Hi, next project: a powered leg exoskeleton that helps both knees straighten. The customer is a mountain rescue service that owns its kit, looks after it in its own depots and pays for every repair. Their people climb stairs and steep paths and get up out of deep squats, and their knees give out long before the shift does. It only has to take work off the knees; no load needs to go to the ground. Figure on 150 systems a year. It's a premium product.

Each knee needs 34 N m of help in steady use and 46 N m in short bursts, from a full 120° bend until the leg is nearly straight. Full help has to last at 45 stair steps a minute; at 70 it may fade but not stop. When it isn't helping, the knee must swing freely at up to 350°/s. Two hours of mixed use per charge, at about 80 W average; their chargers are for 25.2 V lithium packs. All up 10.5 kg at most, with no more than 2.5 kg on either leg. At the knee, nothing should stand out sideways more than 85 mm from the trouser leg. Anything on the back stays within 480 x 290 x 170 mm, straps and cables apart. Size it for legs about 490 mm round the thigh, 350 below the knee and 330 at the ankle, over trousers. Their stores stock 25 mm webbing.

It'll be out in rain and sweat. A stop button or a dead battery must leave both knees free to bend. Straps, pads and whatever else wears should come off with hand tools. We're a small milling and sheet-metal shop with a sewing room: no laminating, and no money for injection tools at this volume.

---

**What the knee asks for**

Two demands pull against each other. The joint must give 46 N m, yet hang slack on the leg at 350°/s with no more than 2.5 kg there. At rated torque and full speed it would pass 34 × 6.1 = 207 W. Only straightening needs power, because body weight bends the knee.

**Air at the joint, machinery on the back**

The first candidate is a geared motor on each knee. A motor that gives 0.9 N m needs about 50:1 to reach 46 N m, and the wearer then feels its rotor's inertia 2,500 times over in every swing. A clutch would cure that with more mass on the leg. Air can simply be let out, so I choose air, with the heavy parts in a backpack.

Bottled air loses. An hour at 45 steps a minute, at about 1 litre of free air a step, is 2,700 litres, or a 9 litre bottle at 300 bar. A battery and a compressor it is.

**A push that follows the knee round**

A cylinder on a 63 mm crank has only half its lever at each end of a 120° swing. For 46 N m at 200 kPa it would need a 96 mm bore there. Half of that, plus 36 mm to the padded leg, is 84 mm before any cylinder wall, and the limit is 85.

A bellows bent round the knee axis keeps its lever. Its section of 3,600 mm² at 63 mm gives 23 N m per 100 kPa: 34 N m at 150 kPa and 46 at 200. Its seats stand 154° apart with the leg straight, which leaves 34° for the folded wall at full bend.

Pressure tries to throw the folds outward. Four stainless ribs between five folds tie them to the hinge pin. Each pulls 2 × 46/0.066 × tan 16° = 400 N at peak, through two eyes with acetal bushes. A bush bears 200 N on 12.16 × 1.8 mm, or 9 MPa.

Rubber seals and cloth carries. The bladder is one seamless piece of CR, 0.8 mm thick. A circular-woven polyester sleeve takes the hoop load of 0.2 MPa × 35 mm = 7 N/mm. A screwed band clamp squeezes a 2.8 mm bead by 0.7 mm at each end, and can be undone.

**One upright, and the twist it brings**

An inner upright would knock against the other leg, so each brace has only an outer one. Cuffs sit 176 mm above the axis, and 102 and 389 mm below it. At peak the thigh takes 46/0.176 = 261 N, the ankle 253 N and the front of the shin their sum, 514 N.

The thigh's force acts 99 mm to the side of the arm, so the arm twists with 26 N m. An open channel would be soft in twist. The arm is therefore a hollow box of 6061, 46 × 28 mm, closed by a lid with nine M4 screws and four dowels. Board, valve and wires live inside.

Two sealed 6901 bearings, 34 mm apart, carry the hinge. The worse one sees 26/0.034 = 760 N from the twist and (720 − 261)/2 = 230 N from the bellows' push, less the thigh's. That makes about 1.0 kN, against a static rating near 1.5 kN.

**Down to the shin and ankle**

A 6 mm blade of 7075 runs down the outer side and bends in behind the ankle, where the push is. The ankle's force turns it on the knuckle with 253 N × 0.294 m = 74 N m. Two 6 mm dowels 58 mm apart take that with 1.3 kN each, so the M5 screws only clamp. 7075-T6 cracks in tight bends, and handbooks ask about eight thicknesses here, so the inner bend radius is 8 × 6 = 48 mm; six thicknesses, or 36 mm, would fall a quarter short. The wide bend leaves room for an ankle carrier of 40 mm. The shin cuff bolts to a block on the blade, with a saddle that backs its curve.

**The two ends of travel**

Nothing may overextend the knee. Arm and knuckle meet metal to metal at 0°. The gap between them opens as the knee bends, and 23 mm from the axis it would close on a finger with 46/0.023 = 2,000 N. A guard has to cover it through the whole swing. A plain shield on the arm would only move the trap to the knuckle's nose, so one that folds has to be worked out, at some cost in mass. A polyurethane buffer stands 2.5 mm proud, 23 mm from the axis, and so is pressed at its middle over the last 6°, and at its rear edge a little sooner. The control also lets the pressure off over the last 15°. At 120° two bump stops inside the bellows meet before a fold is pinched.

**Air for a stair**

A bellows holds an estimated 0.34 litres at 70° and grows by 0.22 on the way to 15°. A step at 150 kPa takes 0.34 × 1.5 + 0.22 × 2.5 = 1.06 litres. The compressor gives 50 litres a minute at 180 kPa, hence about 47 steps at full help. On a faster stair the fill valve shuts after 15° of the rise and the air expands, from 34 down to 18 N m. That takes 0.34 × 1.5 + 0.06 × 2.5 = 0.66 litres, good for 76 steps.

A lift out of a squat is too sudden for the compressor. A 1.5 litre reservoir at 400 kPa spares 1.5 × 2.5 = 3.7 litres above rated pressure, and a lift on both legs takes about 2.4. At peak torque it takes about 3 litres and the reservoir spares 3, so one burst uses it up.

**Letting go**

The fill valves in the pack are closed at rest, and the vent valves are open at rest. Stop button and flat battery end the same way, with both knees vented. Lest a flat battery drop a climber in mid-step, the control fades the help out over the last 16 Wh of charge, which last 12 minutes at 80 W and 5 at the compressor's 180 W. Each vent valve stands on its bellows, with a 6 mm orifice. Venting through the hose to the pack would leave a 4 mm bore, less than half the area. A relief valve on each leg's line, in the pack, opens at 210 kPa.

A magnet in the pin's end and a sensor under the hub cap read the angle. The sensor stays on the thigh side, so no wire crosses the knee.

**Making 150 a year**

Arms, lids, knuckles and blocks are milled from 6061, mostly with 3.3 mm pocket corners. Blades, thigh plates and shin cuffs are laser-cut 7075, bent or rolled; each right-hand one uses the left one's blank. Ribs are laser-cut, welded to their eyes and reamed in line. The bladder needs one small compression mould. The chassis is bent 1.5 mm sheet, the pack's wall hot-bent PP, its lid vacuum-formed ABS. The battery cradle and rain hood are printed in ASA. Cloth, 25 mm webbing and foam are cut and sewn here.

Valves, compressor, reservoir, battery, fan, fittings and buckles are bought. One 6 mm hose and one eight-core cable run to each leg in a common sleeve, with 387 mm or more of free hose to bow round the hip.

**Order of work, and repair**

The bellows is leak tested and clamped to its plates first, then screwed to the knuckle, and the pin goes in through its ribs. That unit drops into the open arm, bent 15° so that the buffer is free. The lid closes it, then come caps, blade and cuffs. The pack's bag is sewn empty and drawn over the loaded chassis.

To change a bladder, the depot takes off the thigh cuff, which hides the upper lid screws, and the shin cuff, which covers one of the bellows' screws, then the lid. The shin cuff's own screws lie under its pad, so two strips of hook-and-loop tape hold that pad; a glued one would have to be renewed each time. The lid is laid in flange compound against play, so it must be prised off and cleaned. The stiff arm needs it, but whether hand tools part the lid unharmed is to be tried; if not, it needs jacking screws.

**Check against the brief**

Some things that I ask for are not in the model that follows, and it can't be released without them: a finger guard, screwed plates for the straps, a longer hose, stainless screws, and a larger compressor, reservoir and battery.

- Torque: 34 N m is met by calculation from 120° to 15°. 46 N m isn't shown for the end of a lift on both legs, where the reservoir has sunk to the bellows' 200 kPa and drives no more air; a larger one has to be worked out. Both are to be mapped on a dummy leg. One burst at a time.
- Range, 120°: met, 154 − 34 = 120°.
- Stairs: about 47 steps a minute at full help and 76 with fading help, by calculation at sea level; to be tested. At 2,000 m, with 80 kPa outside, a step takes 1.27 litres, and 39 steps at full help miss the 45. The compressor must grow to suit the height that the customer has yet to name.
- Free swing at 350°/s: to be tested; I expect 1.6 N m of drag.
- Two hours at 80 W: 25.2 V × 7 Ah = 176 Wh, or 2.2 hours. That spares 16 Wh for the fade-out; whether this is enough is to be tested. Aged to 80% of its capacity, the battery lasts only 1.8 hours, a miss that calls for a larger one. Non-stop stairs at the compressor's 180 W empty it in under an hour.
- Charger voltage: open. Seven cells in series are 25.2 V nominal, charged at 29.4 V, but six are full at 25.2 V. The customer must say which voltage their chargers put out; if 25.2 V, the battery needs six in series.
- Mass: my budget was 8.2 kg, with 1.6 kg a brace and 5 kg in the pack. Aluminium braces come nearer 2.2 kg each, so about 9.4 kg. That leaves 0.3 kg on each leg for its finger guard, and 0.5 kg for the pack's larger parts; both limits are to be checked by weighing.
- Width at the knee: met, 39 + 36 = 75 mm.
- Pack, 480 × 290 × 170 mm: met, about 436 × 254 × 149 mm with drain, switch, hood and pads. Whether the larger compressor, reservoir and battery also fit within the limit has to be worked out.
- Leg girths: met, with padded openings of about 490, 350 and 330 mm.
- Webbing, 25 mm: met on the leg and shoulder straps. The belt's 15 mm binding and the 20 mm hook-and-loop tape of battery and pads are other stock.
- Rain and sweat: to be tested. The pack's hood opens downward. Blackened steel screws would rust in sweat, and must become stainless.
- Knees free on stop or power loss: met by the valves' rest positions; the time, about 0.2 s, is to be tested.
- Fingers at the knee: missed, until a folding guard covers the gap between arm and knuckle.
- Hand-tool repair: partly missed. The shin and back pads pull off their hook tape, but the shin strap, with the calf pad sewn to it, is box-stitched round its cuff, and the pack's straps are sewn to its back panel. Screwed plates for these straps have to be worked out, and their grip is to be tested.
- Volume: no piece needs laminating or an injection tool; the shop's hours for 150 systems aren't worked out yet. Price: not costed.

Two more trade-offs remain. There is no brake, so a held knee rests on trapped air and is springy. And a hip bent to 120° uses about 365 mm of the 387 mm hose, which leaves little for a larger wearer. A taut line could uncouple and let the knee go, so for larger wearers the need is missed. The length that the largest one's squat takes has to be measured; a longer bow snags more easily.

design.py (build123d, millimetres) builds the pieces and their assembly, and ends with product, the parts list, where each made piece names the folder of its shop programs. Its other words: bodies: what moves as one, the first standing still; joins: how the copies of a body hold; joints: a tree, each at 0 in the pose drawn; flexible: thin and springy; stops: copies that meet at the end of a range; order: each copy with the way it comes from, and how far; show: about six seconds of the product at work; stands: false if it is held, hung or bolted down; mounted: what a wall, door or bench holds; slings: cloth or cord fast to two bodies; bends: pressed aside as the other moves; yearly: how many are made in a year; spec: the ratings, loads, sizes and flows of such a product; drives: what moves each axis; harnesses: wires and cables with their ends, holds and runs, cut to length; tolerances: datums, sizes and fits that matter, by piece. Part 1 of 4:

FILE: design.py
"""Pneumatic knee exoskeleton: two mirrored knee braces with fabric bellows, fed from a backpack."""

import functools
import math

from build123d import *


# A brace's own frame has its origin on the knee axis: x to the rear, y in toward the leg, z up the thigh. Sizes are the left brace's.
LEFT, RIGHT = 0, 1
SIDES = ("Left", "Right")
KNEE_HEIGHT = 421.4
BRACE = (Pos(0, -185, KNEE_HEIGHT) * Rot(0, 0, -10) * Rot(0, -4, 0), Pos(-25, 212, KNEE_HEIGHT - 1) * Rot(0, 0, 18) * Rot(0, -1, 0))
FLEXION = 120
RATED_TORQUE, PEAK_TORQUE = 34, 46  # N m at 150 and 200 kPa; each leg's relief valve opens at 210

# Screws, by thread
G18, G18_PITCH, G18_LONG = 9.73, 0.907, 6  # ISO 228 G1/8 air ports
PITCH = {2: 0.4, 2.5: 0.45, 3: 0.5, 4: 0.7, 5: 0.8, G18: G18_PITCH}
CLEAR = {2: 2.2, 2.5: 2.8, 3: 3.4, 4: 4.5, 5: 5.5}
CAP_HEAD = {2.5: (4.5, 2), 3: (5.5, 2.5), 4: (7, 3), 5: (8.5, 4)}  # ISO 4762: across, key
BUTTON_HEAD = {3: (5.7, 1.65, 2), 4: (7.6, 2.2, 2.5), 5: (9.5, 2.75, 3)}  # ISO 7380: across, high, key
INSERT_HOLE, INSERT_LONG = 6, 8  # heat-set inserts M5
SUNK_HEAD = {3: 6.72, 5: 11.2}  # ISO 10642
HOSE, HOSE_WALL, DRAIN_HOSE = 6, 1, 4
LEAD_IN = 0.4

# Hinge
SEAT = 15  # both bellows seats stand this far off the knee axis
OPENING = 154  # between the seats with the leg straight
STOP_Z = -8  # arm and knuckle butt here, no guard covers the gap that opens
CHEEK_R, CHEEK_IN, CHEEK_OUT = 27, 14, 22
BEARING_BORE, BEARING_D, BEARING_W, BEARING_LIP = 12, 24, 6, 21  # ISO 15 size 6901
BEARING_SEAT, DOWEL_PRESS, DOWEL_SLIP = 23.985, 3.98, 4.02  # 24 M7
PIN_D, PIN_LONG, PIN_CHAMFER = 11.99, 39, 0.5  # 12 g6
MAGNET_D, MAGNET_H, MAGNET_SEAT = 6, 3, 6.1
TONGUE_R, TONGUE_HALF, TONGUE_ROOT, TONGUE_FILLET, TONGUE_BORE = 13.5, 6.6, 23, 2.8, 12.01
SET_SCREW, SET_SCREW_LONG, SET_SCREW_ANGLE = 4, 8, -60
DOG_D, DOG_LONG, DOG_HOLE, DOG_FLOOR = 2.5, 2, 2.6, 4.5  # the set screw's dog stands in a hole of the pin, and so keeps the magnet 1 mm off its sensor
BUSH_BORE, BUSH_D, BUSH_LONG, BUSH_CHAMFER = 12.16, 15.06, 1.8, 0.2  # one in each rib eye; pressed in, it has 0.1 of play on the ground pin, and bears 9 MPa at peak
BUSH_FLANGE_D, BUSH_FLANGE, BUSH_PITCH = 18, 0.4, 1.85  # the flanges keep the eyes 0.6 apart; the eight bushes leave the knee 0.4 of end play
CAP_R, CAP_FLAT_R, CAP_H, CAP_RIM, CAP_EDGE, CAP_SKIRT = 29, 19, 6, 3.4, 1.5, 1
CAP_BORE, CAP_ROOM, CAP_WELL_D, CAP_WELL = 2 * CHEEK_R + 0.3, 1.8, 34.4, 3.3
CAP_SCREW_R, CAP_SCREW_ANGLE, CAP_SCREW_SEAT, CAP_SCREW_SINK = 21, 23, 3.2, 5
CAP_DISH_D, CAP_DISH = 32, 0.4
ENCODER_ANGLE, ENCODER_PLUG_R, ENCODER_SCREW_R = 171, 21.6, 14.8
ENCODER_FROM, ENCODER_TO, ENCODER_W, ENCODER_T, ENCODER_LIFT = -18.5, 25.2, 12, 1, 0.3

# Thigh arm and its lid
ARM_FRONT, ARM_TOP, ARM_HALF, ARM_CRANK, ARM_FOOT = -61, 198, 14, 62, -33
ARM_EDGE, ARM_WALL, ARM_ROOF, POCKET_R = 3, 2, 8, 3.3
SWELL_OUT, SWELL_FRONT = 34, -57
SWELL_TOP, SWELL_TIP, SWELL_RIDGE, SWELL_FOOT = 118, 100, (94, 79), 30
LID_Y, MOUNT_Y, MOUNT_FOOT = 11, 21, 130
# The lid closes the arm against 26 N m of twist. Each M4 screw grips 0.7 kN, and those that stand alone get 0.4 at most; where more gathers, a dowel stands beside the screw.
# The worst corner passes 1.55 kN, which its dowel alone bears with 150 MPa. Lid and dowels are laid in anaerobic flange compound, which fills their play
LID_SCREWS = [(-56.5, 108), (-56.5, 68), (-48, 42), (-38.5, 18), (-19.5, 123), (-20, 33)]
LID_TOP_SCREWS, LID_SINK = [(-56, 193), (-20, 193), (-20, 161)], 8  # their heads lie under the thigh plate
LID_DOWELS = [(-30.5, -3.5), (-56.5, 101), (-19.5, 114), (-20, 24)]  # on both seams, and at both ends of the window in the rear one
MOUNT_SCREWS = [(x, z) for x in (-48, -28) for z in (142, 180)]
LID_POCKETS = [(-59, -26, 148, 174), (-42.5, -33.5, 133, 194)]
EXHAUST_D, EXHAUST_HOLE = 12, 13  # the knee's own silencer stands in the lid
WIRE_WAY, WIRE_WAY_FLOOR = (-46, -28, 66, 99), -16.5  # the leads pass under the vent valve here
STALK_X, STALK_D, STALK_H, PLUG_H = -44, 12, 62, 26
HOSE_X, GLAND_H, ROOF_THREAD = -27.5, 12, 10
ROOF_TAP = ARM_ROOF + 2  # both threads run out into the room, past its sloping corners
LEG_BOARD_AT, LEG_BOARD, LEG_BOARD_T = (-41, -7.5, 149), (32, 68), 1.2
LEG_BOARD_HOLES = [(0, -27), (0, 27)]
STEM_FOOT, STEM_BEND_Z, STEM_BEND_R, STEM_LEAN, STEM_TOP, STEM_GRIP = 90, 216, 200, 5, 63, 20  # its foot stands 17 deep in the vent valve
COUPLING = Pos(HOSE_X + STEM_BEND_R, 0, STEM_BEND_Z) * Rot(0, STEM_LEAN, 0) * Pos(-STEM_BEND_R, 0, STEM_TOP)
COUPLING_BODY, COUPLING_INSERT = 36, 22

# Shin knuckle; its nose is laid out in u, v, turned by NOSE_ANGLE from x, z
NOSE_ANGLE, NOSE_FRONT, NOSE_TOP, NOSE_FOOT = 20, -104, -38, -106
NECK_U, HEEL_U, SEAT_LONG = -51, -14, 97
KNUCKLE_HALF, KNUCKLE_LID_T, KNUCKLE_EDGE = 13, 1.5, 2.5
KNUCKLE_CROWN = [(-90, -8), (-34, -12.5), (32, -29)]  # its outer face, in x, y
BAR_U, BAR_TOP, BAR_OUT, BAR_EDGE = (-74, -58), -43, 15.5, 1.5
PANEL_FRONT, PANEL_Y, PANEL_HOLE, PANEL_HOLE_D = -99, -7, (-81, -73), 5
CLAMP_SCREWS = [(-66, -54), (-66, -95)]
BLADE_DOWELS = [(-92, -52), (-55, -97)]  # they pass the blade's 75 N m with 1.3 kN each
BLADE_DOWEL_PRESS, BLADE_DOWEL_SLIP, BLADE_DOWEL_IN = 5.98, 6.03, 9
MILL_POSITION, JIG_POSITION = 0.025, 0.045  # the zones that these dowels' holes keep, so that both go in; the blade's are reamed through ground bushes
KNUCKLE_LID_SCREWS = [(-27, -24), (21, -101)]  # in x, z
KNUCKLE_WALL, KNUCKLE_FLOORS = 3.5, (-10, -13.5)
NOSE_POCKETS = [((-98, -76, -103, -59), -5), ((-86, -51, -88, -61), 2.5)]  # under the blade: u, v and floor
LAND_U, KNUCKLE_POCKET_U = -47.5, -44  # the blade bears on the nose; lid and pocket start behind it
# A polyurethane buffer, 90 Shore A, brakes the last 6 degrees: 0.9 kN and 1.1 J before metal meets, against the 0.7 J of a free swing at full speed
STOP_PAD_X, STOP_PAD_D, STOP_PAD_LONG, STOP_PAD_STROKE = -23, 13, 14, 2.5
STOP_PAD_ROOM, STOP_PAD_SEAT, STOP_PAD_FOOT = 16, 12.9, 3  # its foot is pressed in, and above that it has room to bulge

# Shin blade and what it carries
BLADE_T, BLADE_BEND_X, BLADE_BEND_R, BLADE_END_Y = 6, 6, 51, 112  # it twists 4 degrees at peak torque; the bend's inner radius is 8 thicknesses
BLADE_U, BLADE_TOP = (-100, -48), -44
BLADE_WAIST, BLADE_BEND_Z, BLADE_TAIL, BLADE_TIP = (-1, -139), (-286, -165), (-358, -322), 44
BLOCK_U, BLOCK_V, BLOCK_T, BLOCK_SEAT = (-101, -29), (-104, -44), 8, 3
BLOCK_FLOOR, BLOCK_SINK, BLOCK_POCKETS = 2, 10, [(-97, -75, -101, -59), (-58, -32, -69, -47)]
BLOCK_Y = KNUCKLE_HALF + BLADE_T
SHIN_CUFF_SCREWS = [(-6, -88), (-6, -106)]
SADDLE_FRONT, SADDLE_Z = -50, (-114, -82)
HEEL_PLATE_T, HEEL_PLATE_H = 2, 48
CARRIER_T, CARRIER_W, CARRIER_STEM, CARRIER_FOOT = 10, 40, 24, -410  # as wide as the flat behind the blade's bend allows
CARRIER_SCREWS, ANKLE_SCREWS = [(-13, -340), (13, -340)], [(0, -378), (0, -400)]
HEEL_POST_D, HEEL_POST_HEAD, HEEL_POST_HOLE = 6.5, 11, 6.7

# Bellows: five folds between four ribs. The folds hold 36 cm2 on a 63 mm lever, which gives 23 N m for each 100 kPa
FOLDS, FOLD, BELLOWS_R = 5, 32, 66
RIB_ANGLES = [OPENING / 2 + FOLD * (k - FOLDS / 2) for k in range(1, FOLDS)]
SHUT, SHUT_FOLD = OPENING - FLEXION, 11  # fully bent: between the seats, and between two ribs; each doubled wall of 2.6 then has 4 or more
RIB_SWINGS = [angle - SHUT / 2 - SHUT_FOLD * (k - FOLDS / 2) for k, angle in enumerate(RIB_ANGLES, 1)]
NECK_R, CREST_R, END_CREST_R, CREST_AT, FILM, SLEEVE_T = 29, 34, 33, 65, 0.8, 0.5
BEAD_W, BEAD_T, BEAD_SQUEEZE = 2.6, 2.8, 0.7  # the seal at each end of the bladder: squeezed a quarter, it fills its groove to four fifths
RIB_W, RIB_T, RIB_ROOT, RIB_HALF = 8, 1.5, 27.5, 13.8  # at peak pressure a rib ties 400 N to the knee pin, and bears 140 MPa
CUFF_R = CREST_R + FILM + SLEEVE_T  # the cuffs are as wide as the sleeve is woven, so that it lies on them with no pleat
RIB_BORE_R = NECK_R + FILM + SLEEVE_T + 0.3
RIB_R = RIB_BORE_R + RIB_W
EYE_R, EYE_BORE, EYE_T, EYE_FORK, EYE_TIP, EYE_REACH = 10.5, 15, 1.2, 6, 4, 32.5
COVER_T, COVER_EDGE, END_GORE_LEAN = 0.5, (29, 14.6), 12
PLATE_FACE = SEAT - COVER_T
PLATE_RIM, PLATE_WEB, PLATE_WALL, PLATE_SPINE, PLATE_SQUEEZE = 10, 1.5, 3.2, 14, 0.2
PLATE_GROOVE_W, BUMP_D = 5, 11
BAND_W, BAND_T, BAND_LOCK, PLATE_SHOULDER = 7, 0.6, (6, 18), 1.5
LUGS, LUG_W, LUG_HALF, LUG_H, LUG_HOLE = (44, 71), 10, 3, 11.5, 7
AIR_PORT, SENSE_PORT, PORT_BAY, COVER_PORTS = 86, 57.5, 9.5, (16, 12)

# Cuffs: middle (x, y), flats (x, y), outer radius
THIGH, SHIN, ANKLE = ((-38, 99), (30, 16), 70), ((-2, 87), (22, 22), 49), ((-17, 88), (34, 20), 44)
THIGH_Z, SHIN_Z, ANKLE_Z = 176, -102, -389  # the straps' middles
THIGH_BUCKLE, SHIN_BUCKLE, ANKLE_BUCKLE = 43, 80, 26  # degrees round from the outer side
THIGH_PLATE_T, THIGH_PLATE_Z, THIGH_TONGUE_Z = 3, (128, 233), (148, 206)
THIGH_WINDOW, THIGH_WINDOW_H = (-88, -36), 50  # behind the thigh, where the plate is bent least
LINER_T, LINER_Z, LINER_R, WRAP_H, EDGING_H = 2, (118, 242), 24, 68, 6
POST_AT, POST_PITCH, POST_D, POST_HOLE = (-43, 204), 60, 4, 4.2  # the lining's posts
SHIN_CUFF_T, SHIN_CUFF_H, ANKLE_CUFF_T, ANKLE_CUFF_H, CALF_PAD_H, PAD_T = 4, 64, 3, 56, 44, 5
ANKLE_PATCH_H, ANKLE_BINDING_H = 38, 7
HOOK_W, HOOK_T, SHIN_HOOKS, BACK_HOOKS, BACK_HOOK_LONG = 20, 2, (-16, 16), (-20, 20), 160  # hook-and-loop tape, drawn closed, under the shin and back pads and clear of the cuff's screws
STRAP_BAR, STRAP_SLOT, STRAP_SEAM = -8, (5, 27), (-89, -42)  # degrees round the shin to the slot's edge, the slot, and the 39 mm of box stitching
WEBBING, WEBBING_T = 25, 1.5
BUCKLE_W, BUCKLE_H, BUCKLE_FLOOR, SOCKET_LONG, PLUG_LONG = 32, 11, 3.6, 36, 22
BUCKLE_MIDDLE, BUCKLE_BAR, BUCKLE_BAR_D, BUCKLE_FLANGE = 16, (11, 5.5), 4, (4, 1.2)
BUCKLE_SCREWS = [(x - BUCKLE_MIDDLE, 0) for x in (-7, 7)]
BUCKLE_SEAT, BUCKLE_LIFT, BUCKLE_TAP, CUFF_SAG = (30, 28), 1.2, 8, 0.25

# The pack's own frame has its origin under the middle of the chassis: x to the wearer's right, y up
PACK = Plane((78, -4, 920), (0, 1, 0), (1, 0, 0)).location
PACK_W, PACK_H, PACK_R, PACK_WALL, PACK_DEEP, CLOTH = 244, 416, 26, 1.5, 86, 1  # inside the wall
PACK_LID_H, PACK_LID_EDGE, PACK_LID_T, PACK_LID_GAP = 24, 17, 1.2, 0.3
SEAM, ZIP_Z, ZIP_GAP, ZIP_T = 10, 6, 8, 0.6  # the seams' lap; the zip's middle above the wall, and the gap between the cloths that it joins
BACK_FOAM_T, BACK_PAD, BACK_PAD_T, BACK_PAD_AT = 8, (70, 200), 10, (50, 235)
CHASSIS_T, FLANGE_H, FLANGE_Y = 1.5, 24, (40, 376)
WALL_SCREWS, WALL_SCREW_Z = (70, 208, 346), 15
BACK_SCREWS = [(x, y) for x in (-100, 100) for y in (24, 402)]
CHASSIS_WINDOWS = [(10, 38, 150, 40), (-16, 318, 56, 88), (72, 318, 72, 76), (72, 228, 72, 48), (36, 85, 140, 34), (-9, 204, 66, 88), (-81, 146, 52, 106), (-90, 318, 28, 84), (16, 394, 136, 20), (78, 166, 56, 26)]
TIE_BRIDGES = [(-76, 44, 0), (0, 10, 90), (-58, 372, 180)]  # x, y and the heading of the cable that is tied there: left line, right line, control
LINE_X, LINE_Z, LINE_HOLE, LINE_BORE = 85, 67, 16, 10.5
CONTROL_HOLE_AT, CONTROL_HOLE, CONTROL_BORE = (-58, 16), 8, 5
DRAIN_AT, DRAIN_HOLE = (50, 66), 8
SWITCH_AT, SWITCH_D, SWITCH_DEEP, CHARGER_AT, CHARGER_D, CHARGER_DEEP = (150, 56), 19, 32, (116, 56), 12, 18  # y, z in the left wall
# The fan drives 26 m3/h in through 13 cm2 of grille in the floor, and out through 24 cm2 of holes in the lid, under a hood that opens only downward; the roof is shut.
# The air leaves 9 K warmer in mean use, and 22 K with the compressor flat out
FAN_Z, FAN, FAN_H, FAN_HOLES = 44, 60, 25, 50
GRILLE_RINGS, GRILLE_SPOKE = [(14, 20), (22.5, 28.5)], 3
OUTLET_D, OUTLETS = 25, [(28 * k, 12) for k in range(-2, 3)]  # from the hood's middle
HOOD_Y, HOOD, HOOD_WALL, HOOD_SCREWS, HOOD_BOSS, HOOD_PILOT, HOOD_FINS = 152, (166, 60, 17), 1.5, (157, 44), 7.5, (2.4, 9), (13, 11, 12)  # fins: count, pitch, length
COMPRESSOR_AT, COMPRESSOR_FEET, BUFFER_D, BUFFER_H = (-16, 318), (52, 110), 15, 15
BUFFER_STUD, BUFFER_TAP, BUFFER_PLATE, BUFFER_BUSH = 10, 4, 1.5, 3.12
TANK_AT, TANK_D, TANK_LONG, TANK_FEET, TANK_AXIS = (72, 280), 90, 260, 180, 50
TANK_WALL, TANK_END_R, TANK_PORT_R, TANK_BOSS = 1.5, 22, 13, 6
BATTERY_AT, BATTERY, CRADLE_WALL, CRADLE_FLOOR, CRADLE_H, CRADLE_EARS = (-90, 312), (42, 138, 70), 2.5, 5, 36, 156
MAIN_BOARD_AT, MAIN_BOARD, MAIN_BOARD_HOLES, BOARD_T, STANDOFF_H = (-81, 146), (72, 136), (62, 126), 1.6, 8
MANIFOLD_AT, MANIFOLD = (4, 104), (60, 44, 23)
LEG_PORT_X, LEG_PORT_Z, GALLERY_Z, GALLERY_D, SUPPLY_Y = 15, 8, 15, 5, 30
VALVE_PORTS, VALVE_SCREWS, VALVE_FLANGE, VALVE_H = 16, 22, 4, 46
FILL_Y = SUPPLY_Y - VALVE_PORTS / 2
MANIFOLD_SCREWS = [(-25, 13), (25, 13)]
TRAP_HEAD, TRAP_BOWL, TRAP_LONG, TRAP_SCREWS, NIPPLE_H = (30, 26, 30), (28, 72), 84, [(-9, 0), (9, 0)], 8  # the water trap

# Harness, in the pack's frame
BACK = -BACK_FOAM_T - CLOTH
WAIST_FLATS, WAIST_R, BELT_Y, BELT_H, BELT_T = (50, 110), 104, 38, 100, 3
FLAP, FLAP_AT, FLAP_ANGLE = (56, 176), (-14, 52), 32
SHOULDER_W, SHOULDER_T, SHOULDER_X, SHOULDER_SPLAY = 56, 5, 108, 5
CONTROL, CONTROL_WALL, CONTROL_BOARD, CONTROL_BOARD_AT, CONTROL_POSTS = (40, 92, 24), 2, (34, 56), (8, 14.6), (26, 48)
MEMBRANE, KEY_D, KEY_TOP_D, KEY_RISE = (37, 46, 0.28), 12, 8, 1.1
KEYS, LAMPS = [(-9, -14), (0, 0), (9, -14)], [(x, 17) for x in (-8, 0, 8)]  # on the control board

UP = (Align.CENTER, Align.CENTER, Align.MIN)
DOWN = (Align.CENTER, Align.CENTER, Align.MAX)
CUT = Mode.SUBTRACT


# ---------------------------------------------------------------- sketches and places


def turned(x, y, angle):
    c, s = math.cos(math.radians(angle)), math.sin(math.radians(angle))
    return x * c - y * s, x * s + y * c


def nose(u, v, radius=0):
    """A corner on the knuckle's nose, in x, z."""
    return (*turned(u, v, NOSE_ANGLE), radius)


def heel(along, under, radius=0):
    """A corner so far along the knuckle's seat and so far under it, in x, z."""
    return (*turned(SEAT + under, along, -OPENING), radius)


def outline(*corners):
    """A polygon of corners (x, y) or (x, y, radius)."""
    if sum(a[0] * b[1] - b[0] * a[1] for a, b in zip(corners, corners[1:] + corners[:1])) < 0:
        corners = corners[::-1]
    with BuildSketch() as sketch:
        Polygon(*[c[:2] for c in corners], align=None)
        for x, y, radius in (c for c in corners if len(c) > 2 and c[2]):
            fillet(sketch.vertices().sort_by_distance((x, y, 0))[0], radius)
    return sketch.sketch


def panel(x0, x1, y0, y1, radius=0):
    return outline((x0, y0, radius), (x1, y0, radius), (x1, y1, radius), (x0, y1, radius))


def pad(width, height, radius=0):
    return panel(-width / 2, width / 2, -height / 2, height / 2, radius)


def disc(radius):
    with BuildSketch() as sketch:
        Circle(radius)
    return sketch.sketch


def hexagon(flats):
    with BuildSketch() as sketch:
        RegularPolygon(flats / 2, 6, major_radius=False)
    return sketch.sketch


def grid(dx, dy):
    return [(x * dx / 2, y * dy / 2) for x in (-1, 1) for y in (-1, 1)]


def at_y(y):
    """The side view at y: sketches are in x, z, and grow outward."""
    return Plane.XZ.offset(-y)


def facing(origin, way, across=None):
    """A place whose z points that way."""
    return Plane(origin, across or ((0, 1, 0) if abs(way[0]) > 0.9 else (1, 0, 0)), way).location


def inward(points, y):
    return [facing((p[0], y, p[1]), (0, 1, 0)) for p in points]


def outward(points, y):
    return [facing((p[0], y, p[1]), (0, -1, 0)) for p in points]


def lying(points, z):
    return [Pos(p[0], p[1], z) for p in points]


def hanging(points, z):
    return [facing((p[0], p[1], z), (0, 0, -1)) for p in points]


def holes(places, d, depth, lead_in=0.0):
    """Holes that go down from each place."""
    with Locations(*places):
        Cylinder(d / 2, depth, align=DOWN, mode=CUT)
        if lead_in:
            Cone(d / 2, d / 2 + lead_in, lead_in, align=DOWN, mode=CUT)


def sunk_holes(places, d, depth, proud=0):
    """Holes for countersunk screws whose heads lie at each place; a curved face may stand so far proud of them."""
    holes([p * Pos(0, 0, proud) for p in places], CLEAR[d], depth + proud, (SUNK_HEAD[d] - CLEAR[d]) / 2 + proud)


def lathe(*corners, mode=Mode.ADD):
    """A body turned about z from corners (r, z)."""
    revolve(Plane.XZ * outline(*corners), Axis.Z, mode=mode)


def mirrored(piece):
    with BuildPart() as other:
        add(mirror(piece, Plane.XZ, mode=Mode.PRIVATE))
    return other.part


def fan(angle):
    """The plane through the knee axis at that angle behind the thigh: x outward, z toward the thigh."""
    return Rot(0, angle - 90, 0)


SEATS = (fan(0), fan(OPENING) * Rot(180, 0, 0))  # z points into the thigh arm, and into the knuckle


class Band:
    """A bent strip. Its middle runs from start along x; a step is a length, or a bend (radius, angle toward z), or a skew one (radius, angle, skew)."""

    def __init__(self, thickness, start, steps):
        self.thickness, self.start = thickness, start
        self.steps = [(*s, 0)[:3] if isinstance(s, tuple) else s for s in steps]
        self.lengths = [s[0] * math.radians(abs(s[1])) / math.cos(math.radians(s[2])) if isinstance(s, tuple) else s for s in self.steps]
        self.marks = [sum(self.lengths[:k]) for k in range(len(steps) + 1)]
        self.length = self.marks[-1]

    @classmethod
    def round(cls, thickness, rolls, first=None, last=None, then=()):
        """On edge in the XY plane, taut round rolls (x, y, radius; clockwise if positive). first, last: its headings where it begins or ends on a roll."""
        runs = []
        for (x0, y0, r0), (x1, y1, r1) in zip(rolls, rolls[1:]):
            far = math.hypot(x1 - x0, y1 - y0)
            runs.append((math.degrees(math.atan2(y1 - y0, x1 - x0) + math.asin((r1 - r0) / far)), math.sqrt(far**2 - (r1 - r0) ** 2)))
        headings = [runs[0][0] if first is None else first, *(h for h, _ in runs), last]
        steps = []
        for k, (_, _, r) in enumerate(rolls):
            if r:
                way = math.copysign(1, r)
                steps.append((abs(r), way * (way * (headings[k] - headings[k + 1]) % 360)))
            steps += [run[1] for run in runs[k : k + 1]]
        along, right = Vector(turned(1, 0, headings[0])), Vector(turned(0, -1, headings[0]))
        return cls(thickness, Plane(Vector(rolls[0][:2]) - right * rolls[0][2], along, right).location, [*steps, *then])

    def at(self, s):
        """The place s along its middle."""
        place = self.start
        for step, mark, length in zip(self.steps, self.marks, self.lengths):
            share = min((s - mark) / length, 1)
            if share <= 0:
                break
            if isinstance(step, tuple):
                radius, angle, skew = step
                lift, drift = math.copysign(radius, angle), -share * length * math.sin(math.radians(skew))
                place = place * Rot(0, 0, skew) * Pos(0, drift, lift) * Rot(0, -angle * share, 0) * Pos(0, 0, -lift) * Rot(0, 0, -skew)
            else:
                place = place * Pos(length * share, 0, 0)
        return place

    def strip(self, low, high):
        """The solid between two edges."""
        t = self.thickness
        slants = [0, *(-math.tan(math.radians(s[2])) if isinstance(s, tuple) else 0 for s in self.steps), 0]
        with BuildPart() as strip:
            for k, (step, mark, length) in enumerate(zip(self.steps, self.marks, self.lengths)):
                before, slant, after = slants[k : k + 3]
                section = Face(Wire.make_polygon([(slant * y, y, z) for y, z in ((low, -t / 2), (high, -t / 2), (high, t / 2), (low, t / 2))]))
                if not isinstance(step, tuple):
                    extrude(self.at(mark) * Pos(0, 0, -t / 2) * outline((before * low, low), (length + after * low, low), (length + after * high, high), (before * high, high)), t)
                elif slant:
                    loft([self.at(mark + length * n / 10) * section for n in range(11)])
                else:
                    way = math.copysign(1, step[1])
                    revolve(self.at(mark) * section, Axis((0, 0, way * step[0]), (0, -way, 0)).located(self.at(mark)), abs(step[1]))
        return strip.part

    def punch(self, s, sketch, reach=10):
        """Cuts a sketch through the strip, square to it at s."""
        extrude(self.at(s) * sketch, reach, both=True, mode=CUT)

    def round_ends(self, low, high, radius, ends=(0, 1)):
        """Rounds the corners of its blank: the cut stays square to the strip where that is bent."""
        for end in ends:
            out, step = (1, self.steps[-1]) if end else (-1, self.steps[0])
            for edge, up in ((low, -1), (high, 1)):
                s, y = self.length * end - out * radius, edge - up * radius
                if isinstance(step, tuple) or step < radius:
                    rim = [turned(radius + 0.05, 0, angle) + (angle,) for angle in range(0, 91, 15)]
                    loft([self.at(s + out * dx) * Pos(0, y + up * dy) * Rot(0, 0, up * (90 + out * (angle - 90))) * Rot(90, 0, 0) * panel(0, radius / 2, -self.thickness - 1, self.thickness + 1) for dx, dy, angle in rim], mode=CUT)
                else:
                    with BuildSketch(mode=Mode.PRIVATE) as waste:
                        add(panel(0, out * radius, y, edge))
                        with Locations((0, y)):
                            Circle(radius, mode=CUT)
                    self.punch(s, waste.sketch, self.thickness / 2)


def corner(cuff, angle):
    """The centre of a cuff's curve at that angle: 0 is the outer side, 90 the front, 180 the inner side."""
    (x, y), (dx, dy), _ = cuff
    sx, sy = ((-1, -1), (-1, 1), (1, 1), (1, -1))[int(angle // 90) % 4]
    return x + sx * dx / 2, y + sy * dy / 2


def layer(cuff, under, thickness, first, last, over=None):
    """A band round a cuff from one angle to another, so far under its outer face. over: by quarter, the thickness of what it passes over there."""
    radius = cuff[2] - under - thickness / 2
    return Band.round(thickness, [(*corner(cuff, 90 * k), radius - (over or {}).get(k, 0)) for k in range(int(first // 90), int(last // 90) + 1)], 180 - first, 180 - last)


def on_cuff(cuff, angle, z=0):
    """A place on a cuff's outer face: z outward, x on round it."""
    out = Vector(turned(0, -1, -angle))
    return Plane(Vector(*corner(cuff, angle), z) + out * cuff[2], Vector(turned(-1, 0, -angle)), out).location


def buckle_place(cuff, angle, z=0):
    """Its mouth. On a metal cuff it stands on a seat."""
    return on_cuff(cuff, angle, z) * Pos(BUCKLE_MIDDLE, 0, 0 if cuff is ANKLE else BUCKLE_LIFT)


def strap(cuff, under, sewn_at, buckle_at, tail, loop=()):
    """Webbing from where it is sewn on, back round the leg, round the buckle's bar and out under its lip as a tail. loop: the rolls of an end that is folded back."""
    bar = (buckle_place(cuff, buckle_at) * Pos(BUCKLE_BAR[0], 0, BUCKLE_BAR[1])).position
    rolls = [(*corner(cuff, 90 * k), under - cuff[2] - WEBBING_T / 2) for k in range(int(sewn_at % 360 // 90), 0, -1)]
    return Band.round(WEBBING_T, [*loop, *rolls, (bar.X, bar.Y, (BUCKLE_BAR_D + WEBBING_T) / 2)], (180 if loop else 0) - sewn_at, 162 - buckle_at, tail)


def cuff_roll(cuff, angle, under, radius):
    """A roll whose centre lies so far under a cuff's outer face."""
    centre = (on_cuff(cuff, angle) * Pos(0, 0, -under)).position
    return centre.X, centre.Y, radius


# ---------------------------------------------------------------- thigh arm

CAP_SCREWS = [turned(CAP_SCREW_R, 0, CAP_SCREW_ANGLE + a) for a in (0, 180)]
ENCODER_SCREWS = [turned(ENCODER_SCREW_R, 0, ENCODER_ANGLE + a) for a in (0, 180)]
LEG_BOARD_SCREWS = [(LEG_BOARD_AT[0] + x, LEG_BOARD_AT[2] + z) for x, z in LEG_BOARD_HOLES]
ARM_LUG_SCREWS = [(-PLATE_FACE - LUG_HOLE, s) for s in LUGS]
KNUCKLE_LUG_SCREWS = [heel(s, PLATE_FACE + LUG_HOLE - SEAT) for s in LUGS]
LID_TAP, LUG_TAP, CAP_TAP, BOARD_TAP, DOWEL_DEEP, BLADE_DOWEL_DEEP = 9.5, 9, 6.4, 5, 8, 10  # depths of blind holes


def arm_profile(foot=STOP_Z):
    top = [(-SEAT, ARM_TOP, 4), (ARM_FRONT, ARM_TOP, 4)]
    return outline(*top, (ARM_FRONT, ARM_CRANK, 25), (ARM_FOOT, foot), (-SEAT, foot)) if foot < ARM_CRANK else outline(*top, (ARM_FRONT, foot), (-SEAT, foot))


def arm_swell():
    """The faceted flare that widens the arm to the bellows' seat."""
    ridge_top, ridge_foot = (Vector(-SEAT, -SWELL_OUT, z) for z in SWELL_RIDGE)
    tip, crank = Vector(SWELL_FRONT, -ARM_HALF, SWELL_TIP), Vector(SWELL_FRONT, -ARM_HALF, ARM_CRANK)
    top, foot = Vector(-SEAT, -ARM_HALF, SWELL_TOP), Vector(-SEAT, -ARM_HALF, SWELL_FOOT)
    with BuildPart() as swell:
        extrude(at_y(20) * panel(-66, -SEAT, 20, 124), 60)
        for a, b, c in ((tip, ridge_top, top), (tip, crank, ridge_top), (crank, foot, ridge_foot)):
            split(bisect_by=Plane(a, z_dir=(b - a).cross(c - a)), keep=Keep.BOTTOM)
        fillet([e for e in swell.edges() if e.center().Y < -ARM_HALF and e.center().X < -SEAT - 1], 12)
        fillet([e for e in swell.edges() if e.center().Y < -ARM_HALF and e.center().X > -SEAT - 0.01], ARM_EDGE - 0.5)
        extrude(at_y(ARM_EDGE + 1 - ARM_HALF) * outline((0, 130), (SWELL_FRONT - 0.5, 130), (SWELL_FRONT - 0.5, ARM_CRANK), (-36, 12), (0, 12)), SWELL_OUT, mode=Mode.INTERSECT)
    return swell.part


def bearing_seat(place):
    holes([place], BEARING_SEAT, BEARING_W, LEAD_IN)
    holes([place], BEARING_LIP, CHEEK_OUT - CHEEK_IN)


@functools.cache
def make_left_thigh_arm():
    front, rear, roof, floor, r = ARM_FRONT + ARM_WALL, -SEAT - ARM_WALL, ARM_TOP - ARM_ROOF, ARM_WALL - ARM_HALF, POCKET_R
    with BuildPart() as arm:
        extrude(at_y(LID_Y) * arm_profile(), LID_Y + ARM_HALF)
        fillet([e for e in arm.faces().sort_by(Axis.Y)[0].edges() if e.center().Z > STOP_Z + 1], ARM_EDGE)
        extrude(at_y(0) * panel(-SEAT - 6, -SEAT, STOP_Z, ARM_CRANK), ARM_HALF)
        add(arm_swell())
        with Locations(at_y(-CHEEK_IN)):
            Cylinder(CHEEK_R, CHEEK_OUT - CHEEK_IN, align=UP)
        # the room for board, hose and wires, between the lid's screw bosses
        room = outline((front, roof - 2, r), (-50, roof, r), (-26, roof, r), (rear, roof - 2, r), (rear, 169, r), (-24, 165, 3), (-24, 157, 3), (rear, 153, r), (rear, 131, r), (-23.5, 127, 3), (-23.5, 110, 3), (rear, 106, r),
                       (rear, 81, r), (-27, 81, 2), (-27, 33, 3), (-24, 20, 3), (-17.5, 15, r), (-17.5, -2.5, r), (-25.5, -2.5, r), (-33.5, 6, r), (-33.5, 22, 4), (-46, 30, r), (-42, 42, 4), (-45, 47, 3), (-54, 50, r),
                       (-57.5, 59, r), (-52, 64, 3), (-52, 71, 3), (front, 75, r), (front, 95.5, r), (-52, 98, 3), (-52, 111.5, 3), (front, 114.5, r))
        extrude(at_y(LID_Y) * room, LID_Y - floor, mode=CUT)
        extrude(at_y(floor) * panel(*WIRE_WAY, r), floor - WIRE_WAY_FLOOR, mode=CUT)
        # the window for the end plate's lugs, with bays for its two ports
        extrude(at_y(LID_Y) * panel(-36, 0, LUGS[0] - LUG_W / 2 - 0.2, AIR_PORT + PORT_BAY), LID_Y + LUG_HALF, mode=CUT)
        for port, half in ((AIR_PORT, PORT_BAY), (SENSE_PORT, 7)):
            extrude(at_y(LID_Y) * panel(-36, 0, port - half, port + half), LID_Y + PORT_BAY, mode=CUT)
        with Locations(*inward(LEG_BOARD_SCREWS, floor)):
            Cylinder(2.5, LEG_BOARD_AT[1] - floor, align=UP)
        holes(inward(LEG_BOARD_SCREWS, LEG_BOARD_AT[1]), 2, BOARD_TAP)
        holes(inward(LID_SCREWS + LID_TOP_SCREWS, LID_Y), 4, LID_TAP)
        holes(inward(LID_DOWELS, LID_Y), DOWEL_PRESS, DOWEL_DEEP)
        holes(inward(ARM_LUG_SCREWS, -LUG_HALF), 4, LUG_TAP)
        bearing_seat(inward([(0, 0)], -CHEEK_IN)[0])
        extrude(at_y(floor) * Rot(0, 0, ENCODER_ANGLE) * Pos(ENCODER_PLUG_R, 0) * pad(6, 10, 2), CHEEK_OUT, mode=CUT)  # the encoder's plug passes here
        holes(outward(CAP_SCREWS, -CHEEK_OUT), 2.5, CAP_TAP)
        holes(outward(ENCODER_SCREWS, -CHEEK_OUT), 2, BOARD_TAP)
        holes([Pos(x, 0, ARM_TOP) for x in (STALK_X, HOSE_X)], ROOF_THREAD, ROOF_TAP)
    return arm.part


def make_right_thigh_arm():
    return mirrored(make_left_thigh_arm())


@functools.cache
def make_left_arm_lid():
    with BuildPart() as lid:
        extrude(at_y(ARM_HALF) * arm_profile(), ARM_HALF - LID_Y)
        extrude(at_y(MOUNT_Y) * arm_profile(MOUNT_FOOT), MOUNT_Y - ARM_HALF)
        with Locations(at_y(CHEEK_OUT)):
            Cylinder(CHEEK_R, CHEEK_OUT - CHEEK_IN, align=UP)
        for pocket in LID_POCKETS:
            extrude(at_y(MOUNT_Y - ARM_WALL) * panel(*pocket, POCKET_R), MOUNT_Y, mode=CUT)
        bearing_seat(outward([(0, 0)], CHEEK_IN)[0])
        holes(inward([(HOSE_X, AIR_PORT)], ARM_HALF), EXHAUST_HOLE, ARM_HALF)
        holes(inward(LID_SCREWS + LID_TOP_SCREWS, ARM_HALF), CLEAR[4], ARM_HALF)
        holes(inward(LID_TOP_SCREWS, MOUNT_Y), LID_SINK, MOUNT_Y - ARM_HALF)
        holes(outward(LID_DOWELS, LID_Y), DOWEL_SLIP, ARM_HALF - LID_Y, LEAD_IN)
        holes(inward(MOUNT_SCREWS, MOUNT_Y), 5, MOUNT_Y)
        holes(inward(CAP_SCREWS, CHEEK_OUT), 2.5, CAP_TAP)
    return lid.part


def make_right_arm_lid():
    return mirrored(make_left_arm_lid())


def make_air_stem():
    bend, top = (COUPLING * Pos(0, 0, -STEM_TOP)).position, (COUPLING * Pos(0, 0, STEM_GRIP)).position
    with BuildPart() as stem:
        with BuildLine():
            riser = Line((HOSE_X, 0, STEM_FOOT), (HOSE_X, 0, STEM_BEND_Z))
            TangentArc(riser @ 1, bend, tangent=riser % 1)
            Line(bend, top)
        with BuildSketch(Plane((HOSE_X, 0, STEM_FOOT))):
            Circle(HOSE / 2)
            Circle(HOSE / 2 - HOSE_WALL, mode=CUT)
        sweep()
    return stem.part


CAP_PROFILE = [(0, CAP_H), (CAP_FLAT_R, CAP_H), (CAP_R, CAP_RIM, CAP_EDGE), (CAP_R, -CAP_SKIRT)]
CAP_HOLES = [(x, 0) for x in (-CAP_SCREW_R, CAP_SCREW_R)]


def make_hub_cap():
    with BuildPart() as cap:
        lathe(*CAP_PROFILE, (CAP_BORE / 2, -CAP_SKIRT), (CAP_BORE / 2, 0), (0, 0))
        # room for the encoder board on either leg, and for its screws
        with BuildSketch():
            Circle(CHEEK_R - 0.7)
            with Locations(*[(1.25 * x, y) for x, y in CAP_HOLES]):
                SlotOverall(18, 7.5, mode=CUT)
            fillet([v for v in vertices() if abs(math.hypot(v.X, v.Y) - CHEEK_R + 0.7) < 0.01], 2.8)
        extrude(amount=CAP_ROOM, mode=CUT)
        Cylinder(CAP_WELL_D / 2, CAP_WELL, align=UP, mode=CUT)
        holes([Pos(0, 0, CAP_H)], CAP_DISH_D, CAP_DISH)
        holes(lying(CAP_HOLES, CAP_H), CAP_SCREW_SINK, CAP_H - CAP_SCREW_SEAT)
        holes(lying(CAP_HOLES, CAP_H), CLEAR[2.5], CAP_H)
    return cap.part


# ---------------------------------------------------------------- hinge

PIN_SIDE = facing((PIN_D / 2, 0, 0), (1, 0, 0))


def make_hinge_pin():
    r, half = PIN_D / 2, PIN_LONG / 2
    with BuildPart() as pin:
        Cylinder(r, PIN_LONG)
        chamfer(pin.edges().filter_by(GeomType.CIRCLE), PIN_CHAMFER)
        holes([Pos(0, 0, half)], MAGNET_SEAT, MAGNET_H)
        holes([PIN_SIDE], DOG_HOLE, r - DOG_FLOOR)
    return pin.part


def make_rib_bush():
    with BuildPart() as bush:
        Cylinder(BUSH_D / 2, BUSH_LONG, align=UP)
        chamfer(bush.faces().sort_by(Axis.Z)[-1].edges(), BUSH_CHAMFER)  # this end leads
        Cylinder(BUSH_FLANGE_D / 2, BUSH_FLANGE, align=UP)
        Cylinder(BUSH_BORE / 2, BUSH_LONG, align=UP, mode=CUT)
    return bush.part


def make_stop_pad():
    with BuildPart() as stop:
        Cylinder(STOP_PAD_D / 2, STOP_PAD_LONG, align=UP)
    return stop.part


# ---------------------------------------------------------------- shin

TONGUE_FACE, STOP_FACE = inward([(0, 0)], TONGUE_HALF), [Pos(STOP_PAD_X, 0, STOP_Z)]
STOP_PAD_DEEP = STOP_PAD_LONG - STOP_PAD_STROKE
SET_SCREW_HOLE = fan(SET_SCREW_ANGLE) * facing((TONGUE_R, 0, 0), (1, 0, 0))


def knuckle_profile():
    root = (-STOP_Z - SEAT * math.sin(math.radians(OPENING))) / -math.cos(math.radians(OPENING))  # where the seat meets the stop face
    return outline((ARM_FOOT, STOP_Z, 3), nose(NECK_U, NOSE_TOP, 8), nose(NOSE_FRONT, NOSE_TOP, 5), nose(NOSE_FRONT, NOSE_FOOT, 4), nose(HEEL_U, NOSE_FOOT - 2, 6), heel(SEAT_LONG, 0, 10), heel(root, 0, 3))


def knuckle_rooms():
    """The knuckle's hollow, round the bosses of the lugs' screws, and the part of it that goes deeper under the crown."""
    r, wall, boss, half = POCKET_R, KNUCKLE_WALL, 11, LUG_W / 2 + 2

    def bay(first, last):
        return [heel(first, boss, r), heel(first, wall, r), heel(last, wall, r), heel(last, boss, r)]

    rear = [*bay(LUGS[0] + half, LUGS[1] - half), *bay(LUGS[1] + half, 90)[:3], nose(-22, NOSE_FOOT + 1.5, r)]
    front = [nose(KNUCKLE_POCKET_U, NOSE_FOOT + 2, r), nose(KNUCKLE_POCKET_U, -34, 6), (-30.5, -32, r), *bay(29, LUGS[0] - half)[1:]]
    return outline(*rear, *front), outline(*rear, nose(KNUCKLE_POCKET_U, NOSE_FOOT + 2, r), nose(KNUCKLE_POCKET_U, -75, r), (-16, -48, r))


@functools.cache
def make_left_knuckle():
    inner, r = KNUCKLE_HALF - KNUCKLE_LID_T, POCKET_R
    with BuildPart() as knuckle:
        extrude(at_y(KNUCKLE_HALF) * knuckle_profile(), 45)
        extrude(at_y(KNUCKLE_HALF) * Rot(0, 0, NOSE_ANGLE) * panel(LAND_U, 20, NOSE_FOOT - 10, 20), KNUCKLE_LID_T, mode=CUT)
        with BuildSketch():
            with BuildLine():
                Spline(*KNUCKLE_CROWN)
                Polyline(KNUCKLE_CROWN[-1], (KNUCKLE_CROWN[-1][0], -40), (KNUCKLE_CROWN[0][0], -40), KNUCKLE_CROWN[0])
            make_face()
        extrude(amount=150, both=True, mode=CUT)
        fillet(knuckle.faces().filter_by(GeomType.PLANE, reverse=True).sort_by(SortBy.AREA)[-1].edges(), KNUCKLE_EDGE)
        with Locations(at_y(-KNUCKLE_HALF)):  # it swings under the cheek and the cap
            Cylinder(CAP_R + 1, 20, align=UP, mode=CUT)
        with BuildSketch(at_y(TONGUE_HALF)):  # the tongue between the ribs' eyes
            add(knuckle_profile())
            Circle(CAP_R + 3, mode=Mode.INTERSECT)
            Circle(TONGUE_R)
            add(outline((0, 0), turned(TONGUE_R, 0, -34), heel(TONGUE_ROOT, 0), (-SEAT - 3, STOP_Z), (0, STOP_Z)))
            fillet([vertices().sort_by_distance((x, z, 0))[0] for x, z, _ in (heel(TONGUE_ROOT, 0), (2 - TONGUE_R, STOP_Z, 0))], TONGUE_FILLET)
        extrude(amount=2 * TONGUE_HALF)
        extrude(at_y(PANEL_Y) * Rot(0, 0, NOSE_ANGLE) * panel(PANEL_FRONT, BAR_U[1], NOSE_FOOT - 10, BAR_TOP, r), 20, mode=CUT)
        extrude(at_y(0) * Rot(0, 0, NOSE_ANGLE) * panel(*BAR_U, NOSE_FOOT - 10, BAR_TOP, r), 20, mode=CUT)
        # lightening pockets, and the bays for the end plate's lugs
        for room, floor in zip(knuckle_rooms(), KNUCKLE_FLOORS):
            extrude(at_y(inner) * room, inner - floor, mode=CUT)
        for pocket, floor in NOSE_POCKETS:
            extrude(at_y(KNUCKLE_HALF) * Rot(0, 0, NOSE_ANGLE) * panel(*pocket, r), KNUCKLE_HALF - floor, mode=CUT)
        for s in LUGS:
            extrude(at_y(inner) * outline(*[heel(s + a * (LUG_W / 2 + 0.2), b) for a, b in ((-1, -1), (1, -1), (1, 16), (-1, 16))]), inner + LUG_HALF, mode=CUT)
        holes(inward(KNUCKLE_LUG_SCREWS, -LUG_HALF), 4, LUG_TAP)
        holes(inward(KNUCKLE_LID_SCREWS, inner), 3, LID_TAP)
        holes(inward([nose(*p) for p in CLAMP_SCREWS], KNUCKLE_HALF), CLEAR[5], KNUCKLE_HALF)
        holes(inward([nose(*p) for p in BLADE_DOWELS], KNUCKLE_HALF), BLADE_DOWEL_PRESS, BLADE_DOWEL_DEEP, LEAD_IN)
        holes(inward([nose(*PANEL_HOLE)], 0), PANEL_HOLE_D, -PANEL_Y)
        holes(TONGUE_FACE, TONGUE_BORE, 2 * TONGUE_HALF, LEAD_IN)
        holes([SET_SCREW_HOLE], SET_SCREW, TONGUE_R)
        holes(STOP_FACE, STOP_PAD_ROOM, STOP_PAD_DEEP - STOP_PAD_FOOT)
        holes(STOP_FACE, STOP_PAD_SEAT, STOP_PAD_DEEP)
    return knuckle.part


def make_right_knuckle():
    return mirrored(make_left_knuckle())


def make_knuckle_lid():
    with BuildPart() as lid:
        extrude(Pos(0, 0, -KNUCKLE_LID_T / 2) * knuckle_profile(), KNUCKLE_LID_T)
        extrude(panel(-40, 0, STOP_Z - 1, 0), KNUCKLE_LID_T, both=True, mode=CUT)
        extrude(Rot(0, 0, NOSE_ANGLE) * panel(NOSE_FRONT - 10, LAND_U + 0.3, NOSE_FOOT - 10, 20), KNUCKLE_LID_T, both=True, mode=CUT)
        for points, d in ((KNUCKLE_LID_SCREWS, CLEAR[3]), (KNUCKLE_LUG_SCREWS, 8)):
            holes([Pos(p[0], p[1], KNUCKLE_LID_T) for p in points], d, 2 * KNUCKLE_LID_T)
    return lid.part


BAR_MIDDLE = (sum(BAR_U) / 2, (BAR_TOP + NOSE_FOOT) / 2)
BAR_HOLES, BAR_TAP = [(0, v - BAR_MIDDLE[1]) for _, v in CLAMP_SCREWS], 12.5


def make_clamp_bar():
    with BuildPart() as bar:
        extrude(pad(BAR_U[1] - BAR_U[0] - 0.5, BAR_TOP - NOSE_FOOT - 0.5, POCKET_R), BAR_OUT)
        fillet(bar.faces().sort_by(Axis.Z)[-1].edges(), BAR_EDGE)
        holes([facing((*p, 0), (0, 0, -1)) for p in BAR_HOLES], 5, BAR_TAP)
    return bar.part


BLADE_Y = KNUCKLE_HALF + BLADE_T / 2
BLADE = Band.round(BLADE_T, [(-90, BLADE_Y, 0), (BLADE_BEND_X, BLADE_Y + BLADE_BEND_R, -BLADE_BEND_R), (BLADE_BEND_X + BLADE_BEND_R, BLADE_END_Y, 0)])
BLADE_BACK = BLADE_BEND_X + BLADE_BEND_R + BLADE_T / 2
TAIL_SCREWS = [facing((BLADE_BACK, ANKLE[0][1] + y, z), (1, 0, 0)) for y, z in CARRIER_SCREWS]

@functools.cache
def make_left_shin_blade():
    (foot, tail_top), (bend_foot, bend_top) = BLADE_TAIL, BLADE_BEND_Z
    with BuildPart() as blade:
        add(BLADE.strip(foot, -40))
        extrude(at_y(BLADE_Y + 5) * outline((BLADE_BEND_X, bend_foot), (-4, -256, 400), nose(BLADE_U[0], NOSE_FOOT - 20, 400), nose(BLADE_U[0], BLADE_TOP, 5), nose(BLADE_U[1], BLADE_TOP, 5),
                                            (*BLADE_WAIST, 500), (BLADE_BEND_X, bend_top), (BLADE_BEND_X, -30), (-100, -30), (-100, foot - 5), (BLADE_BEND_X, foot - 5)), 10, mode=CUT)
        # both edges wind down round the bend and run out level, with no notch, into the tail behind the ankle
        for first, last, long, waste in ((bend_top, tail_top, BLADE.lengths[1], -30), (bend_foot, foot - 0.5, BLADE_TIP, foot - 5)):
            loft([BLADE.at(BLADE.marks[1] + long * k / 8) * Plane.YZ.location * panel(last + (first - last) * (1 - k / 8) ** 2, waste, -BLADE_T, BLADE_T) for k in range(9)], mode=CUT)
        BLADE.punch(BLADE.marks[2], panel(0, 200, tail_top, -30), BLADE_T)
        BLADE.round_ends(foot, tail_top, 8, ends=[1])
        holes(inward([nose(*p) for p in CLAMP_SCREWS], BLOCK_Y), CLEAR[5], BLADE_T)
        holes(inward([nose(*p) for p in BLADE_DOWELS], BLOCK_Y), BLADE_DOWEL_SLIP, BLADE_T)
        holes(TAIL_SCREWS, CLEAR[5], BLADE_T)
    return blade.part


def make_right_shin_blade():
    return mirrored(make_left_shin_blade())


@functools.cache
def make_left_blade_block():
    top = BLOCK_Y + BLOCK_T
    with BuildPart() as block:
        extrude(at_y(top) * Rot(0, 0, NOSE_ANGLE) * panel(*BLOCK_U, *BLOCK_V, 5), BLOCK_T)
        with BuildSketch(Plane.XY.offset(SADDLE_Z[0])):  # a saddle backs the cuff's curve, so that the shin doesn't pry at its screws
            add(panel(SADDLE_FRONT, corner(SHIN, 0)[0], top - 1, corner(SHIN, 0)[1]))
            with Locations(corner(SHIN, 0)):
                Circle(SHIN[2], mode=CUT)
        extrude(amount=SADDLE_Z[1] - SADDLE_Z[0])
        for pocket in BLOCK_POCKETS:
            extrude(at_y(top - BLOCK_FLOOR) * Rot(0, 0, NOSE_ANGLE) * panel(*pocket, POCKET_R), BLOCK_T, mode=CUT)
        holes(outward([nose(*p) for p in CLAMP_SCREWS], BLOCK_Y + BLOCK_SEAT), BLOCK_SINK, 2 * BLOCK_T)
        holes(inward([nose(*p) for p in CLAMP_SCREWS], top), CLEAR[5], BLOCK_T)
        holes(outward([nose(*p) for p in BLADE_DOWELS], BLOCK_Y), BLADE_DOWEL_SLIP, 2 * BLOCK_T, LEAD_IN)
        holes(inward(SHIN_CUFF_SCREWS, top), 5, BLOCK_T)
    return block.part


def make_right_blade_block():
    return mirrored(make_left_blade_block())


def make_ankle_carrier():
    (foot, top), w, stem = BLADE_TAIL, CARRIER_W / 2, CARRIER_STEM / 2
    with BuildPart() as carrier:
        extrude(outline((w, top, 5), (-w, top, 5), (-w, foot, 3), (-stem, foot, 4), (-stem, CARRIER_FOOT, 8), (stem, CARRIER_FOOT, 8), (stem, foot, 4), (w, foot, 3)), CARRIER_T)
        holes(lying(CARRIER_SCREWS, CARRIER_T), INSERT_HOLE, CARRIER_T)
        holes(lying(ANKLE_SCREWS, CARRIER_T), HEEL_POST_HOLE, CARRIER_T)
    return carrier.part


# ---------------------------------------------------------------- bellows

PLATE_PORTS = [(AIR_PORT, G18), (SENSE_PORT, 5)]
BAND_TOP, BAND_R, BEAD_R = PLATE_FACE - PLATE_SHOULDER, CUFF_R + BAND_T, CREST_R + FILM - BEAD_T
CUFFS = [SEATS[0].inverse() * seat * Pos(BELLOWS_R, 0, BAND_TOP) for seat in SEATS]  # the bladder's two mouths


def folds(off):
    """The bellows' room, so far outside the air, in the frame of the thigh's seat."""
    step, middle = PLATE_FACE - PLATE_RIM - 2 * FILM, Pos(BELLOWS_R, 0)
    necks = [(0, CREST_R, BAND_TOP, step), *((angle, NECK_R, RIB_T, -RIB_T) for angle in RIB_ANGLES), (OPENING, CREST_R, -step, -BAND_TOP)]
    ends = [[Rot(0, angle, 0) * middle * Pos(0, 0, z) * disc(r + off) for z in zs] for angle, r, *zs in necks]
    with BuildPart() as room:
        for (*_, top, under), (section, _) in zip(necks, ends):
            extrude(section, under - top)
        for k in range(FOLDS):
            crest = Rot(0, RIB_ANGLES[0] + FOLD * (k - 0.5), 0) * Pos(CREST_AT, 0) * disc((CREST_R if 0 < k < FOLDS - 1 else END_CREST_R) + off)
            loft([ends[k][1], crest, ends[k + 1][0]])
    return room.part


def beads(mode=Mode.ADD):
    """The bladder's two sealing beads, each under the middle of its band clamp."""
    for cuff in CUFFS:
        section = Pos(0, -BAND_W / 2) * outline((BEAD_R, -BEAD_W / 2, 1), (CREST_R + FILM / 2, -BEAD_W / 2), (CREST_R + FILM / 2, BEAD_W / 2), (BEAD_R, BEAD_W / 2, 1))
        revolve(cuff * (Plane.XZ * section), Axis.Z.located(cuff), mode=mode)


def make_bladder():
    """One piece with no seam. A screwed band clamp squeezes the bead of each cuff into the groove of a plate."""
    with BuildPart() as bladder:
        add(folds(FILM))
        add(folds(0), mode=CUT)
        beads()
    return bladder.part


def make_sleeve():
    """Woven in the round: its weft bears the 7 N/mm of hoop load with no seam. It is cut long and gathered between the ribs."""
    with BuildPart() as sleeve:
        add(folds(FILM + SLEEVE_T))
        add(folds(FILM), mode=CUT)
    return sleeve.part


def make_band_clamp():
    high, long = BAND_LOCK
    with BuildPart() as clamp:
        add(ring(2 * CUFF_R, 2 * BAND_R, BAND_W, -BAND_W))
        extrude(Pos(-BAND_R + 0.3 - high / 2, 0) * pad(high, long, 1), -BAND_W)  # its lock looks toward the hub, where the cover is open
        with Locations(facing((-BAND_R - high / 2 + 0.3, 0, -BAND_W / 2), (0, 1, 0))):
            Cylinder(2.5, long + 5)  # the screw's head and nut
    return clamp.part


def gore(mitre):
    """The cover's section, square to a fold that meets its rib at that angle. It is open toward the hub."""
    lean, (x, y) = math.cos(math.radians(mitre)), COVER_EDGE
    rolls = [(BELLOWS_R * lean, way * RIB_R * (1 - lean), RIB_R * lean + COVER_T / 2) for way in (1, -1)]
    return Band.round(COVER_T, [(x * lean, y, 0), *rolls, (x * lean, -y, 0)])


END_MITRE = RIB_ANGLES[0] - END_GORE_LEAN
GORE, END_GORE = gore(FOLD / 2), gore(END_MITRE)


def cover_gore(band, lower, upper):
    with BuildPart() as cloth:
        add(band.strip(-BELLOWS_R, BELLOWS_R))
        split(bisect_by=Plane(lower))
        split(bisect_by=Plane(upper), keep=Keep.BOTTOM)
    return cloth.part


def make_cover_gore():
    return cover_gore(GORE, Rot(0, FOLD / 2, 0), Rot(0, -FOLD / 2, 0))


def make_end_gore():
    return cover_gore(END_GORE, Rot(0, END_MITRE, 0), Rot(0, -END_GORE_LEAN, 0) * Pos(0, 0, PLATE_FACE))


def make_cover_end():
    """It is buttoned over the lugs of an end plate, and trapped on the seat."""
    lean = math.radians(END_GORE_LEAN)
    stretch = math.cos(math.radians(END_MITRE)) / math.cos(lean)
    with BuildPart() as cloth:
        with BuildSketch():
            with Locations((BELLOWS_R * stretch + PLATE_FACE * math.tan(lean), 0)):
                SlotOverall(2 * (RIB_R + COVER_T), 2 * (RIB_R * stretch + COVER_T), rotation=90)
            for s in LUGS:
                add(Pos(s, 0) * pad(LUG_W + 0.4, 2 * LUG_HALF + 0.4, 1), mode=CUT)
            for s, d in zip((AIR_PORT, SENSE_PORT), COVER_PORTS):
                add(Pos(s, 0) * disc(d / 2), mode=CUT)
        extrude(amount=COVER_T)
    return cloth.part


def make_rib():
    with BuildPart() as rib:
        with BuildSketch():
            add(panel(RIB_ROOT, BELLOWS_R, -RIB_HALF, RIB_HALF))
            with Locations((BELLOWS_R, 0)):
                Circle(RIB_R)
                Circle(RIB_BORE_R, mode=CUT)
            add(panel(0, RIB_ROOT, -RIB_R, RIB_R), mode=CUT)  # it ends outside the cheeks
        extrude(amount=RIB_T / 2, both=True)
    return rib.part


def rib_eye(bore):
    """Its fork straddles the rib's root, and is slim enough to clear the next rib when the knee is fully bent."""
    flank = [(*turned(EYE_R, 0, 62), 0), (RIB_ROOT - 9, EYE_FORK / 2, 10), (RIB_ROOT + 0.5, EYE_FORK / 2, 5), (EYE_REACH, EYE_TIP / 2, 0.8)]
    with BuildPart() as eye:
        with BuildSketch():
            Circle(EYE_R)
            add(outline(*flank, *((x, -y, r) for x, y, r in flank[::-1])))
            Circle(bore / 2, mode=CUT)
            add(panel(RIB_ROOT, EYE_REACH + 1, -RIB_T / 2 - 0.05, RIB_T / 2 + 0.05), mode=CUT)
        extrude(amount=EYE_T / 2, both=True)
    return eye.part


def make_rib_eye():
    return rib_eye(EYE_BORE)


PLATE_R, PLATE_LUGS = CREST_R + PLATE_SQUEEZE, [(s - BELLOWS_R, LUG_HOLE) for s in LUGS]
GROOVE_R, GROOVE_Z = BEAD_R + BEAD_SQUEEZE, -PLATE_SHOULDER - (BAND_W + PLATE_GROOVE_W) / 2
BUMP_FACE = Pos(-BELLOWS_R, 0, -PLATE_FACE) * Rot(0, SHUT / 2, 0)  # through the knee axis, half way between the plates of a fully bent knee
